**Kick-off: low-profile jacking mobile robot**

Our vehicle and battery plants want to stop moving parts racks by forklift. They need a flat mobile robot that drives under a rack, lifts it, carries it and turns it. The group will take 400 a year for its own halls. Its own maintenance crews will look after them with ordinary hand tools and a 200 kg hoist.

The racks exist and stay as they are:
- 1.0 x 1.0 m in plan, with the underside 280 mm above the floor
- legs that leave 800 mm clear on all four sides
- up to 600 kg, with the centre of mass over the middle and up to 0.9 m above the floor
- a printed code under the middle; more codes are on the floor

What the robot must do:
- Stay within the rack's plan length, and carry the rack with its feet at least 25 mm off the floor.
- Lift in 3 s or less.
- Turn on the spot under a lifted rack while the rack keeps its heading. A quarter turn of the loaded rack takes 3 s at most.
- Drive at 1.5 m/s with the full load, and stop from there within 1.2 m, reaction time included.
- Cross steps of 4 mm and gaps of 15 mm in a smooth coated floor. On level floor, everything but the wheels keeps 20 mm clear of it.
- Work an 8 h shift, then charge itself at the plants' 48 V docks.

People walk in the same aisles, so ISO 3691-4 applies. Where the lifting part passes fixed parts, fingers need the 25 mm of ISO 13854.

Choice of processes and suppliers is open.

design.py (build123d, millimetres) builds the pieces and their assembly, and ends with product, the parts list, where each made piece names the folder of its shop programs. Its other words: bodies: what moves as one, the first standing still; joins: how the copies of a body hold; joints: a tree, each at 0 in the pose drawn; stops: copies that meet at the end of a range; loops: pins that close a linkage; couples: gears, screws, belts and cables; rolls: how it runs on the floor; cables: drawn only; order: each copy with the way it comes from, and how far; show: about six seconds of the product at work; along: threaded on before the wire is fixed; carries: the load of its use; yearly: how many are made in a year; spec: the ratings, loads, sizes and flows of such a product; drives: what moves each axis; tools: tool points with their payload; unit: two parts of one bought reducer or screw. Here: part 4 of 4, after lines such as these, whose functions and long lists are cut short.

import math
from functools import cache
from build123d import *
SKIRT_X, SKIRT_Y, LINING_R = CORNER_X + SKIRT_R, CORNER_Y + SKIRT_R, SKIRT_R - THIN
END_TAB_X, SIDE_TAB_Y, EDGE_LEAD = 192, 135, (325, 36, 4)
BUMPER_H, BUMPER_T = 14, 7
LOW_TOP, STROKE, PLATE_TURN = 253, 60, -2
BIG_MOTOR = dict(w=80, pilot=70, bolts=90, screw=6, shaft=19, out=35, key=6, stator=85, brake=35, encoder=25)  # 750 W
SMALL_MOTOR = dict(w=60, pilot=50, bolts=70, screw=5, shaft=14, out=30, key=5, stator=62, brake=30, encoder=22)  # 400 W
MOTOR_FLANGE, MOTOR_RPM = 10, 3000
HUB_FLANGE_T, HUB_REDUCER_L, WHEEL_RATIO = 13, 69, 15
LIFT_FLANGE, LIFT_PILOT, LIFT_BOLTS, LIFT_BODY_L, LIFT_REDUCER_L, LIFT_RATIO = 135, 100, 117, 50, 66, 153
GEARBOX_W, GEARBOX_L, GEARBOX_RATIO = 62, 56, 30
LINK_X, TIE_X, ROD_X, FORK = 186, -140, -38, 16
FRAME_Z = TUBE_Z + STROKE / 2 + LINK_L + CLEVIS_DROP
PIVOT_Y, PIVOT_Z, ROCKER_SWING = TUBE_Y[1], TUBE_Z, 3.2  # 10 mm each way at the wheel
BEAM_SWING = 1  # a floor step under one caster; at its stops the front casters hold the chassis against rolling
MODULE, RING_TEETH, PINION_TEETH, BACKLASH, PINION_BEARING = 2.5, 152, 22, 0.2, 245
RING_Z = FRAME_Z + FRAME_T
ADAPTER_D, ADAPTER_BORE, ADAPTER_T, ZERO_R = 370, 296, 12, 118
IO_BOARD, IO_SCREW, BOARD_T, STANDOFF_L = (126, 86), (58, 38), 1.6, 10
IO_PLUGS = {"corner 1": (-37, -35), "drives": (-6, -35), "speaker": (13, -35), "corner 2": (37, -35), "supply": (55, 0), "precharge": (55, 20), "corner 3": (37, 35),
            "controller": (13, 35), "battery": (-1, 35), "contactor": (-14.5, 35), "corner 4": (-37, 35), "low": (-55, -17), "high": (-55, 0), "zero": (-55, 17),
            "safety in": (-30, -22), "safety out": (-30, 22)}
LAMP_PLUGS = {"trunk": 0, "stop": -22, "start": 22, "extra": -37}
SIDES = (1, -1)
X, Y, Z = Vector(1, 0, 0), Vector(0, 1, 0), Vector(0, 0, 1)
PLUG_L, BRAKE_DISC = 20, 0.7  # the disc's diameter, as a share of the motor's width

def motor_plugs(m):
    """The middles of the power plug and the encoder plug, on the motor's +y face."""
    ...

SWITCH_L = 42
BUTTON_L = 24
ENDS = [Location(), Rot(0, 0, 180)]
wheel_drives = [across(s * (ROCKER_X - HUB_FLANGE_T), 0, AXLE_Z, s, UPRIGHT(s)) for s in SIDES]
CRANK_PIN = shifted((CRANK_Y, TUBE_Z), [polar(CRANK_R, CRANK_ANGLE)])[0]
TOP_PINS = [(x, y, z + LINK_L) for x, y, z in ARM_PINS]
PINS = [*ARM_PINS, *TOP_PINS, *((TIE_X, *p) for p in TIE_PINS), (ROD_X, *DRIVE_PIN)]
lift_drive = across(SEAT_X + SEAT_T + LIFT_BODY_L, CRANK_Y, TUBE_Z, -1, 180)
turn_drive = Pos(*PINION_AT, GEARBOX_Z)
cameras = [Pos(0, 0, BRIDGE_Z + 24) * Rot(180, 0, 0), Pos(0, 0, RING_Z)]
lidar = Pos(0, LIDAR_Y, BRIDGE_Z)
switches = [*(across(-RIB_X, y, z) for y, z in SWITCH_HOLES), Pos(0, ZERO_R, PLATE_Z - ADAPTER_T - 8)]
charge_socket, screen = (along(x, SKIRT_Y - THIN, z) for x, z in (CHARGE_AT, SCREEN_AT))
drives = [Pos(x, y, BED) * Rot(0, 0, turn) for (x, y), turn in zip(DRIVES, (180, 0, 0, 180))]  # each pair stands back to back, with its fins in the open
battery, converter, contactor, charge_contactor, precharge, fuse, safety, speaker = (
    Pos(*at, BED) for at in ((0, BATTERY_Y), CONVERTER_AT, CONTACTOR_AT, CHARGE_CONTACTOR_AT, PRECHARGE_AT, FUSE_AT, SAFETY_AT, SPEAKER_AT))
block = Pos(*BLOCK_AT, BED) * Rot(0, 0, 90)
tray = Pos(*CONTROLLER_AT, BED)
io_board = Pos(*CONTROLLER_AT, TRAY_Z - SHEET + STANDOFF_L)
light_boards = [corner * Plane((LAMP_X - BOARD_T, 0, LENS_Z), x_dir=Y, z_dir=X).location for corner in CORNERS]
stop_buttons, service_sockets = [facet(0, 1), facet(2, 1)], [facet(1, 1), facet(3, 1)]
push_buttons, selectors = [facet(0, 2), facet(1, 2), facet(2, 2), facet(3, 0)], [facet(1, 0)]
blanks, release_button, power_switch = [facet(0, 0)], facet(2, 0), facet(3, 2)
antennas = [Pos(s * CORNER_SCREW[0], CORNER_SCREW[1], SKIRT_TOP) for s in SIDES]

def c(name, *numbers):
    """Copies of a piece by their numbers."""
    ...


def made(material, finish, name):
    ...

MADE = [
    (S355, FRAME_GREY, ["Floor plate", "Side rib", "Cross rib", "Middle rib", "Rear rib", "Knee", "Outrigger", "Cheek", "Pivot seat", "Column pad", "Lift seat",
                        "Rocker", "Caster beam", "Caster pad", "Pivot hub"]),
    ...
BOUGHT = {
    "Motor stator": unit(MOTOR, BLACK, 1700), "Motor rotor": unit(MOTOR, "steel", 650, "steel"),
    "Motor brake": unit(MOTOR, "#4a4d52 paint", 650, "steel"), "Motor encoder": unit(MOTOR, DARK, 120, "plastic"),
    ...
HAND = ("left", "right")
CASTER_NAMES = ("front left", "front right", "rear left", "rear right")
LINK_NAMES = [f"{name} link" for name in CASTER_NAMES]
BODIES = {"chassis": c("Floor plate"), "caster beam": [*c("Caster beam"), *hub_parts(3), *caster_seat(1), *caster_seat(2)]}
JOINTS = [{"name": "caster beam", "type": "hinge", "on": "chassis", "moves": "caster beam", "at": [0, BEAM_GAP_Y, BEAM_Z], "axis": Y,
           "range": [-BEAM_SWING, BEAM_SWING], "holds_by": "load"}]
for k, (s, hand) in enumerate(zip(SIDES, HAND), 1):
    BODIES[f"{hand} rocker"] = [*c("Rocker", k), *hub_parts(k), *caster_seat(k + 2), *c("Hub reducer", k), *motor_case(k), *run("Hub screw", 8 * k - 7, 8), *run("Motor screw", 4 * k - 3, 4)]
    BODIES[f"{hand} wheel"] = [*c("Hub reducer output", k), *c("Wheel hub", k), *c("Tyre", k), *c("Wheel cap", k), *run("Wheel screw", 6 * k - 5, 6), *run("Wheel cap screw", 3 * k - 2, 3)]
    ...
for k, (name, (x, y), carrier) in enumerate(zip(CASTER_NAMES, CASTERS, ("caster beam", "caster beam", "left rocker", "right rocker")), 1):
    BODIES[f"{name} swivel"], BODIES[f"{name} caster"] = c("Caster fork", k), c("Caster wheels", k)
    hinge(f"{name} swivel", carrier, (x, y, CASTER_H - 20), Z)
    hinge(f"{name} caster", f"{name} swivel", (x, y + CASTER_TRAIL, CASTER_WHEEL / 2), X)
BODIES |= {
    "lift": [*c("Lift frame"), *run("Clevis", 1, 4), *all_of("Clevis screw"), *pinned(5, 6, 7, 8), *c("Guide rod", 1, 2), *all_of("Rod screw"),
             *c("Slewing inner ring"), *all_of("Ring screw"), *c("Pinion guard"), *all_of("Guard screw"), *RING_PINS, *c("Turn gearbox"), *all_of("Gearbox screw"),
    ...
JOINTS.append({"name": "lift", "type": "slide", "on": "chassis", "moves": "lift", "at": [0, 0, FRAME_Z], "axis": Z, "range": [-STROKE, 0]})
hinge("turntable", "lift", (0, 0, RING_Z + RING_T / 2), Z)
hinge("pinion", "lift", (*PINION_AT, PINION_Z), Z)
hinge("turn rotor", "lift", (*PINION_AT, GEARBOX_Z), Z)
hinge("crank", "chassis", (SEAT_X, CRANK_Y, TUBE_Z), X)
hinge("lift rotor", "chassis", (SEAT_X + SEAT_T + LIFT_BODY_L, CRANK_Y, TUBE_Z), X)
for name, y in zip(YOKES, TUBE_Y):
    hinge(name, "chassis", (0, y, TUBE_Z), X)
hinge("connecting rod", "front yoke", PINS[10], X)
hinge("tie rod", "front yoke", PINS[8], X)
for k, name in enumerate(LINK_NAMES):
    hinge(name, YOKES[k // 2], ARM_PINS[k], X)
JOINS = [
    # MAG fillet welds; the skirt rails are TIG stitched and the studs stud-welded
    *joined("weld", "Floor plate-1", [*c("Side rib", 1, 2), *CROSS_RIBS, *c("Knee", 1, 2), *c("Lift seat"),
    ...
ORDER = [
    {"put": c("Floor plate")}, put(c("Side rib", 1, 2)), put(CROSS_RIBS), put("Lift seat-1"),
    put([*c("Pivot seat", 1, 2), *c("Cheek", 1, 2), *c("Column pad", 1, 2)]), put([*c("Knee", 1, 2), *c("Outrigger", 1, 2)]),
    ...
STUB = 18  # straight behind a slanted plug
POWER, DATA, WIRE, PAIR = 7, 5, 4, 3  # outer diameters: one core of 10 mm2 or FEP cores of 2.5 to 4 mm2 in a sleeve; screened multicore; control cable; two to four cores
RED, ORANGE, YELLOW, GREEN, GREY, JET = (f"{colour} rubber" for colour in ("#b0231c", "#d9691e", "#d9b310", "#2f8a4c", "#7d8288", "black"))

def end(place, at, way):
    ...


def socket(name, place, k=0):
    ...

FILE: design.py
def io_plug(name):
    return end(io_board, (*IO_PLUGS[name], BOARD_T), Z)


def lamp_plug(corner, name):
    return end(light_boards[corner], (LAMP_PLUGS[name], 0, 0), -Z)


def motor_lead(place, m, k, s):
    return end(place, Vector(motor_plugs(m)[k]) + s * PLUG_L / 2 * X, s * X)


def bends(body, points, d):
    """A run through its corner points, each corner rounded to a little over three diameters."""
    ways = [(b - a).normalized() for a, b in zip(points, points[1:])]
    through = [(points[0], ways[0])]
    for corner, before, after in zip(points[1:], ways, ways[1:]):
        reach = 3.2 * d * math.tan(math.radians(before.get_angle(after)) / 2)
        through += [(corner - before * reach, before), (corner + after * reach, after)]
    return [[body, list(at), list(way)] for at, way in [*through, (points[-1], ways[-1])]]

def lead(d, finish, start, moves, stop, moving=()):
    """A cable on the chassis. Each move runs to new coordinates; an axis alone means that of the far end. moving: what comes before, on a body that moves."""
    first, last = ([at, at + STUB * way] if max(map(abs, way)) < 0.99 else [at] for at, way in (start, stop))
    for move in moves.split(","):
        goal = dict(zip("xyz", first[-1])) | {word[0]: float(word[1:] or tuple(last[-1])["xyz".index(word[0])]) for word in move.split()}
        first.append(Vector(*goal.values()))
    return {"d": d, "finish": finish, "through": [*moving, *bends("chassis", first[:-1] + last[::-1], d)]}


def carried(body, start):
    return [[body, list(start[0]), list(start[1])]]


def tie(x, y, z, way):
    """Where a cable's slack ends."""
    return Vector(x, y, z), way


WHEEL_LOOPS = ((POWER, -33, 74), (DATA, -26, 62))  # motor and encoder lead: diameter, the loop's y and its tie's x
WHEEL_TIE_Z = 85


def wheel_loop(side, k):
    """A wheel motor's lead arches inward and down to its tie. The arch rolls with the rocker, and has 20 mm to spare at the top of its swing."""
    (d, y, tie_x), (at, _), s = WHEEL_LOOPS[k], motor_lead(wheel_drives[side], BIG_MOTOR, k, -SIDES[side]), SIDES[side]
    rise = 3.3 * d
    arch = [(at.X, at.Z), (at.X - s * rise, at.Z + rise), (s * tie_x, at.Z + rise), (s * tie_x, at.Z)]
    return bends(f"{HAND[side]} rocker", [at, *(Vector(x, y, z) for x, z in arch)], d)


def wheel_tie(side, k):
    return tie(SIDES[side] * WHEEL_LOOPS[k][2], WHEEL_LOOPS[k][1], WHEEL_TIE_Z, -Z)


def behind(place):
    """The back of a panel part."""
    return end(place, (0, 0, -BUTTON_L), -Z)


def button_lead(corner, place, name):
    (a, out), (b, back) = behind(place), lamp_plug(corner, name)
    return {"d": PAIR, "finish": GREY, "through": bends("chassis", [a, a + 12 * out, b + STUB * back, b], PAIR)}


LIFT, LEFT, TURN, RIGHT = drives
drive = lambda place, k: socket("Servo drive", place, k)
controller = lambda k: socket("Controller", tray, k)
turn_lead = lambda k: carried("lift", motor_lead(turn_drive, SMALL_MOTOR, k, -1))
switch_lead = lambda k: end(switches[k], (0, 0, -SWITCH_L), -Z)
contactor_tap = lambda s: end(contactor, (s * 15, 1, 58), s * X)
edge_lead = lambda k: end(ENDS[k], (SKIRT_X, -EDGE_LEAD[0], EDGE_LEAD[1]), -X)
camera_loop = bends("lift", [socket("Camera", cameras[1])[0], *(Vector(75, y, z) for y, z in ((0, RING_Z + 12), (0, FRAME_Z - 8), (20, FRAME_Z - 8)))], WIRE)
zero_loop = bends("lift", [switch_lead(2)[0], Vector(0, ZERO_R, 226), Vector(0, 100, 226)], PAIR)

# Supply rails. The power switch closes the BMS's on/off input; the BMS then switches the battery's outputs on
#   48 V, 60 A and 100 A for 10 s: battery, 80 A fuse, contactor, power block; from there 20 A (60 A peak) to each of the four servo drives.
#     Both wheels at peak torque and full speed take 87 A. The IO board closes the precharge relay for 1 s before it closes the contactor.
#   48 V, 4 A: the battery's fused auxiliary port to the converter; the BMS keeps it on below the main output's cut-off.
#   58 V, 30 A: charge socket, charge contactor, the battery's fused charge port. The charger feeds that contactor's coil through the
#     socket's pilot pins, so the power pins are dead unless it is docked, and a flat battery charges too.
#   24 V, 6 A: converter to the IO board. One 3 A fuse feeds both controllers, the coils, lamps, buttons, switches and speaker; the controller
#     passes 24 V on to the lidar, both cameras and the screen in their data cables. A second feeds the drives' logic, encoders and brakes,
#     which so stay alive through a stop. 3.3 V, 0.5 A: on the IO board.
# Each motor has its own drive: one cable for its phases and its 24 V brake (the drive's brake output), one for its encoder.
# CAN joins the controller, IO board, BMS and drives; the drives' bus cable also carries their 24 V, the quick stop, both STO channels and the brake release.
#   The service sockets are Ethernet ports of the controller.
# Stop circuit: both contacts of each stop button and safety edge, fed with test pulses, and the lidar's two OSSD outputs are inputs of the
#   safety controller; the light boards and the IO board only pass them on. On a stop the drives brake their motors (SS1), and 1 s later
#   the safety controller cuts both STO channels and the contactor, whatever they do, and all four brakes close. It reads the contactor's
#   mirror contact back, and only a start button's press and release resets it.
#   The lidar's field covers the stopping distance ahead. It does not see behind, so the robot turns round, and reverses only to dock, at 0.1 m/s.
# Recovery: with the mode switch on manual, a start button mutes a pressed edge while it is held, to back off at 0.1 m/s. With STO active,
#   the brake release button opens the wheels' brakes while it is held, to push the robot away; the lift's and turntable's stay shut.
# The lift's two end switches and the turntable's zero switch are inputs of the IO board.
CABLES = [
    lead(POWER, RED, socket("Battery", battery, 0), "y, z", socket("Fuse holder", fuse, 0)),
    lead(POWER, RED, socket("Fuse holder", fuse, 1), "z120, x y, z", socket("Contactor", contactor, 0)),
    lead(POWER, JET, socket("Charge socket", charge_socket), "z144, x96, x114 y441, x138, x y, z", socket("Contactor", charge_contactor, 0)),
    lead(POWER, JET, socket("Contactor", charge_contactor, 1), "z126, x225 z, y354, x189, x171 y, x", socket("Battery", battery, 5)),
    lead(PAIR, JET, socket("Charge socket", charge_socket, 1), "z129, x159, y, x z102, z", socket("Contactor", charge_contactor, 2)),
    lead(PAIR, RED, contactor_tap(-1), "x-102, y441 z108, x-72, x-42 y, x, z", socket("Precharge relay", precharge, 1)),
    lead(PAIR, RED, contactor_tap(1), "x-56, x-45 y, x, z", socket("Precharge relay", precharge, 0)),
    lead(PAIR, JET, io_plug("precharge"), "z132, x156 y168, y, x, z", socket("Precharge relay", precharge, 2)),
    lead(POWER, JET, socket("Power block", block, 3), "z84, x z108, z144, y, z", drive(LIFT, 0)),
    lead(POWER, JET, socket("Power block", block, 5), "z84, y-156 z135, y-225, x y-243, y, z", drive(LEFT, 0)),
    lead(POWER, ORANGE, tie(-190, -251, 100, Z), "z138, x, z", drive(TURN, 1), turn_lead(0)),
    lead(DATA, GREEN, tie(-200, -223, 90, Z), "z129, x, z", drive(TURN, 2), turn_lead(1)),
    lead(POWER, ORANGE, motor_lead(lift_drive, BIG_MOTOR, 0, -1), "y-162, x111, y, x150, x168 z162, x189, x204 z144, x, z", drive(LIFT, 1)),
    lead(DATA, GREEN, motor_lead(lift_drive, BIG_MOTOR, 1, -1), "y-165, x, y-192, y-207 z144, y, z", drive(LIFT, 2)),
    lead(POWER, ORANGE, wheel_tie(0, 0), "z54, x36 y-84, y-153, x96 y-213, y, x180 z138, x264, x z120, z", drive(LEFT, 1), wheel_loop(0, 0)),
    lead(DATA, GREEN, wheel_tie(0, 1), "z75, x84 z54, y-72, x228, y-144 z126, y-168, x y, z", drive(LEFT, 2), wheel_loop(0, 1)),
    lead(POWER, ORANGE, wheel_tie(1, 0), "z72, y-60 z45, y-84, x-162 y-171, x-189, x z138, y, z", drive(RIGHT, 1), wheel_loop(1, 0)),
    lead(DATA, GREEN, wheel_tie(1, 1), "z60, y-72, x-234, y-138 z126, y-198, x y, z", drive(RIGHT, 2), wheel_loop(1, 1)),
    lead(POWER, JET, socket("Power block", block, 0), "z96, x207 y-180, y-240, x168 y, x-126, x-165 z135, x, z", drive(TURN, 0)),
    lead(POWER, JET, socket("Power block", block, 4), "z84, y-144 z105, y-234, x231 z138, x81, x39 y-278, x-159, x-243 y, x, z", drive(RIGHT, 0)),
    lead(POWER, RED, socket("Contactor", contactor, 1), "z108, y405 z126, z165, x162, y255, x y171, y-33, y z93, z", socket("Power block", block, 2)),
    lead(POWER, JET, socket("Battery", battery, 1), "y189, x177, x192 z174, x234, y-57, x y-72, y-111, z108, y z90, z", socket("Power block", block, 1)),
    lead(DATA, GREY, io_plug("drives"), "z117, x36 z138, y-42, x156 y-162, x225, x237 z126, x258, x y, z", drive(LEFT, 4)),
    lead(DATA, GREY, drive(LEFT, 3), "z144, y, x, z", drive(LIFT, 3)),
    lead(DATA, GREY, drive(LIFT, 4), "z141, x, z", drive(RIGHT, 4)),
    lead(DATA, GREY, drive(RIGHT, 3), "z126, x-303 y-246, y-183, x-261, x y, z", drive(TURN, 3)),
    lead(DATA, YELLOW, io_plug("safety in"), "z102, x6 z129, x-75, x-93 y, x, z", socket("Safety controller", safety, 2)),
    lead(DATA, YELLOW, io_plug("safety out"), "z102, y102 z129, x-114, x y, z", socket("Safety controller", safety, 1)),
    lead(WIRE, YELLOW, socket("Lidar", lidar, 1), "x-210, x-228 z108, y-84, y-39 z153, y-21, y-3 z135, y18, x y, z", socket("Safety controller", safety, 0)),
    lead(WIRE, GREY, behind(service_sockets[0]), "y-165, z63, x177, x48 y-36, y24, y48 z39, x84, x z, y", controller(9)),
    lead(WIRE, GREY, behind(service_sockets[1]), "x-162, y243, y204 z72, x, y177, y162 z, y", controller(1)),
    lead(WIRE, GREY, tie(75, 20, 150, -Y), "y6, z126, x63 z114, z75, x z, y", controller(8), camera_loop),
    lead(PAIR, JET, tie(0, 100, 140, Y), "y, z123, x z111, z", io_plug("zero"), zero_loop),
    lead(WIRE, GREY, socket("Camera", cameras[0]), "x, z, y", controller(7)),
    lead(WIRE, GREY, socket("Lidar", lidar), "x63, y-366, x33, y-255, x57 z150, y-78, x, y15 z, y", controller(5)),
    lead(WIRE, GREY, io_plug("controller"), "z132, y216, z108, x z96, z, y", controller(2)),
    lead(DATA, JET, socket("Battery", battery, 2), "y201, z129, y z114, z, x", socket("Converter", converter, 1)),
    lead(DATA, JET, socket("Converter", converter, 0), "x81, z132, y, x, z", io_plug("supply")),
    lead(PAIR, GREY, socket("Battery", battery, 3), "y, x, z", io_plug("battery")),
    lead(PAIR, JET, behind(power_switch), "z141, x-183 y429, x, y414 z, y", socket("Battery", battery, 4)),
    lead(PAIR, JET, io_plug("contactor"), "z132, x-39 y231, x-156, y, x, z", socket("Contactor", contactor, 2)),
    lead(PAIR, JET, io_plug("speaker"), "z108, y42, y-21 z, y-54, x141 y-120, y-168, x y-180, y", socket("Speaker", speaker)),
    lead(PAIR, JET, switch_lead(1), "x-267, y-108, x-228, y-45, x-33, z117, y, x, z", io_plug("low")),
    lead(PAIR, JET, switch_lead(0), "x-267, z84, x-228, y-45, x-39, z117, y, x, z", io_plug("high")),
    lead(WIRE, GREY, socket("Screen", screen), "y219, x132, x z, y", controller(4)),
    lead(PAIR, JET, end(antennas[0], (0, -9, 6), -Y), "y381, x165, z87, y204, x, z, y", controller(3)),
    lead(PAIR, JET, end(antennas[1], (0, -9, 6), -Y), "y354, z105, x-156, y219, z66, x, y177, y165 z, y", controller(0)),
    lead(PAIR, JET, edge_lead(0), "x, y, z", lamp_plug(1, "stop")),
    lead(PAIR, JET, edge_lead(1), "x-305, y370, x y, z", lamp_plug(3, "stop")),
    lead(DATA, GREY, lamp_plug(0, "trunk"), "y-300, x-204, y-264, y-252 z45, y-135, y-120 z54, y-93, x-51, y-39, z123, y, x, z", io_plug("corner 1")),
    lead(DATA, GREY, lamp_plug(1, "trunk"), "x216, y-171, x156, y-96 z138, y15, x y, z", io_plug("corner 2")),
    lead(DATA, GREY, lamp_plug(2, "trunk"), "z99, x165, y342 z138, y210, x y, z", io_plug("corner 3")),
    lead(DATA, GREY, lamp_plug(3, "trunk"), "x-156, z99, y228, x, z141, y, z", io_plug("corner 4")),
    *(button_lead(corner, place, name) for name, corners, places in (("stop", (0, 2), stop_buttons), ("start", range(4), push_buttons), ("extra", (1, 2), [*selectors, release_button]))
      for corner, place in zip(corners, places)),
]
WHEEL_SPEED = 6 * MOTOR_RPM / WHEEL_RATIO
product = {
    "name": "Low-profile jacking and turning warehouse robot, 600 kg",
    "yearly": 400,
    "pieces": {**{name: made(material, finish, name) for material, finish, names in MADE for name in names}, **BOUGHT},
    "bodies": BODIES,
    "joins": JOINS,
    "joints": JOINTS,
    "stops": [*({"joint": f"{hand} rocker", "at": s * ROCKER_SWING, "between": [f"Rocker-{k}", stop]}
                for k, hand in enumerate(HAND, 1) for s, stop in zip(SIDES, (f"Outrigger-{k}", "Rear rib-1"))),
              *({"joint": "caster beam", "at": s * BEAM_SWING, "between": ["Caster beam-1", knee]} for s, knee in zip(SIDES, c("Knee", 1, 2))),
              {"joint": "lift", "at": -STROKE, "between": ["Lift frame-1", "Buffer-1"]}],
    "loops": [*({"between": [name, "lift"], "at": list(at), "axis": X} for name, at in zip(LINK_NAMES, TOP_PINS)),
              {"between": ["tie rod", "rear yoke"], "at": list(PINS[9]), "axis": X},
              {"between": ["connecting rod", "crank"], "at": [ROD_X, *CRANK_PIN], "axis": X, "type": "ball"}],
    "couples": [*({"follows": f"{hand} rotor", "drive": f"{hand} wheel", "ratio": WHEEL_RATIO, "between": [f"Hub reducer input-{k}", f"Hub reducer output-{k}"], "unit": True}
                  for k, hand in enumerate(HAND, 1)),
                {"follows": "lift rotor", "drive": "crank", "ratio": LIFT_RATIO, "between": ["Lift reducer input-1", "Lift reducer output-1"], "unit": True},
                {"follows": "pinion", "drive": "turntable", "ratio": -RING_TEETH / PINION_TEETH, "between": ["Pinion-1", "Slewing gear ring-1"]},
                {"follows": "turn rotor", "drive": "pinion", "ratio": GEARBOX_RATIO, "between": ["Turn gearbox input-1", "Turn gearbox output-1"], "unit": True}],
    "drives": [*({"joint": f"{hand} wheel", "by": [f"Motor stator-{k}", f"Motor rotor-{k}"], "rated": 33, "peak": 80, "speed": WHEEL_SPEED, "brake": True} for k, hand in enumerate(HAND, 1)),
               # The motor turns the crank; the lift's force is the least, at mid-stroke and after the bushes' friction, and its speed the mean
               {"joint": "lift", "by": ["Motor stator-3", "Motor rotor-3"], "rated": 6700, "peak": 13000, "speed": 45, "brake": True},
               {"joint": "turntable", "by": ["Turn motor stator-1", "Turn motor rotor-1"], "rated": 150, "peak": 280, "speed": 87, "brake": True}],
    "tools": [{"on": "Plate pad-1", "at": [0, 0, LOW_TOP + STROKE], "payload_kg": 600}],
    "rolls": {"along": -Y, "wheels": [*([f"{hand} wheel", f"Tyre-{k}"] for k, hand in enumerate(HAND, 1)), *([f"{name} caster", f"Caster wheels-{k}"] for k, name in enumerate(CASTER_NAMES, 1))]},
    "cables": CABLES,
    "order": ORDER,
    "show": [{"move": {"lift": -STROKE}, "seconds": 1.4}, {"move": {"roll": 700}, "seconds": 1.4}, {"move": {"lift": 0}, "seconds": 1.4},
             {"move": {"turntable": 90}, "seconds": 1.2}, {"move": {"roll": 0}, "seconds": 1.4}],
    "carries": [{"on": ["Plate pad-1"], "newtons": 5900}],
    "spec": {"size": [2 * (SKIRT_Y + BUMPER_T), 650, LOW_TOP + STROKE], "grams": 135000, "volts": 48, "run_hours": 8,
             "work": [{"drive": "crank", "by": "motor", "out": "lift", "travel": STROKE, "newtons": 5900, "rated": 245000}]},
}
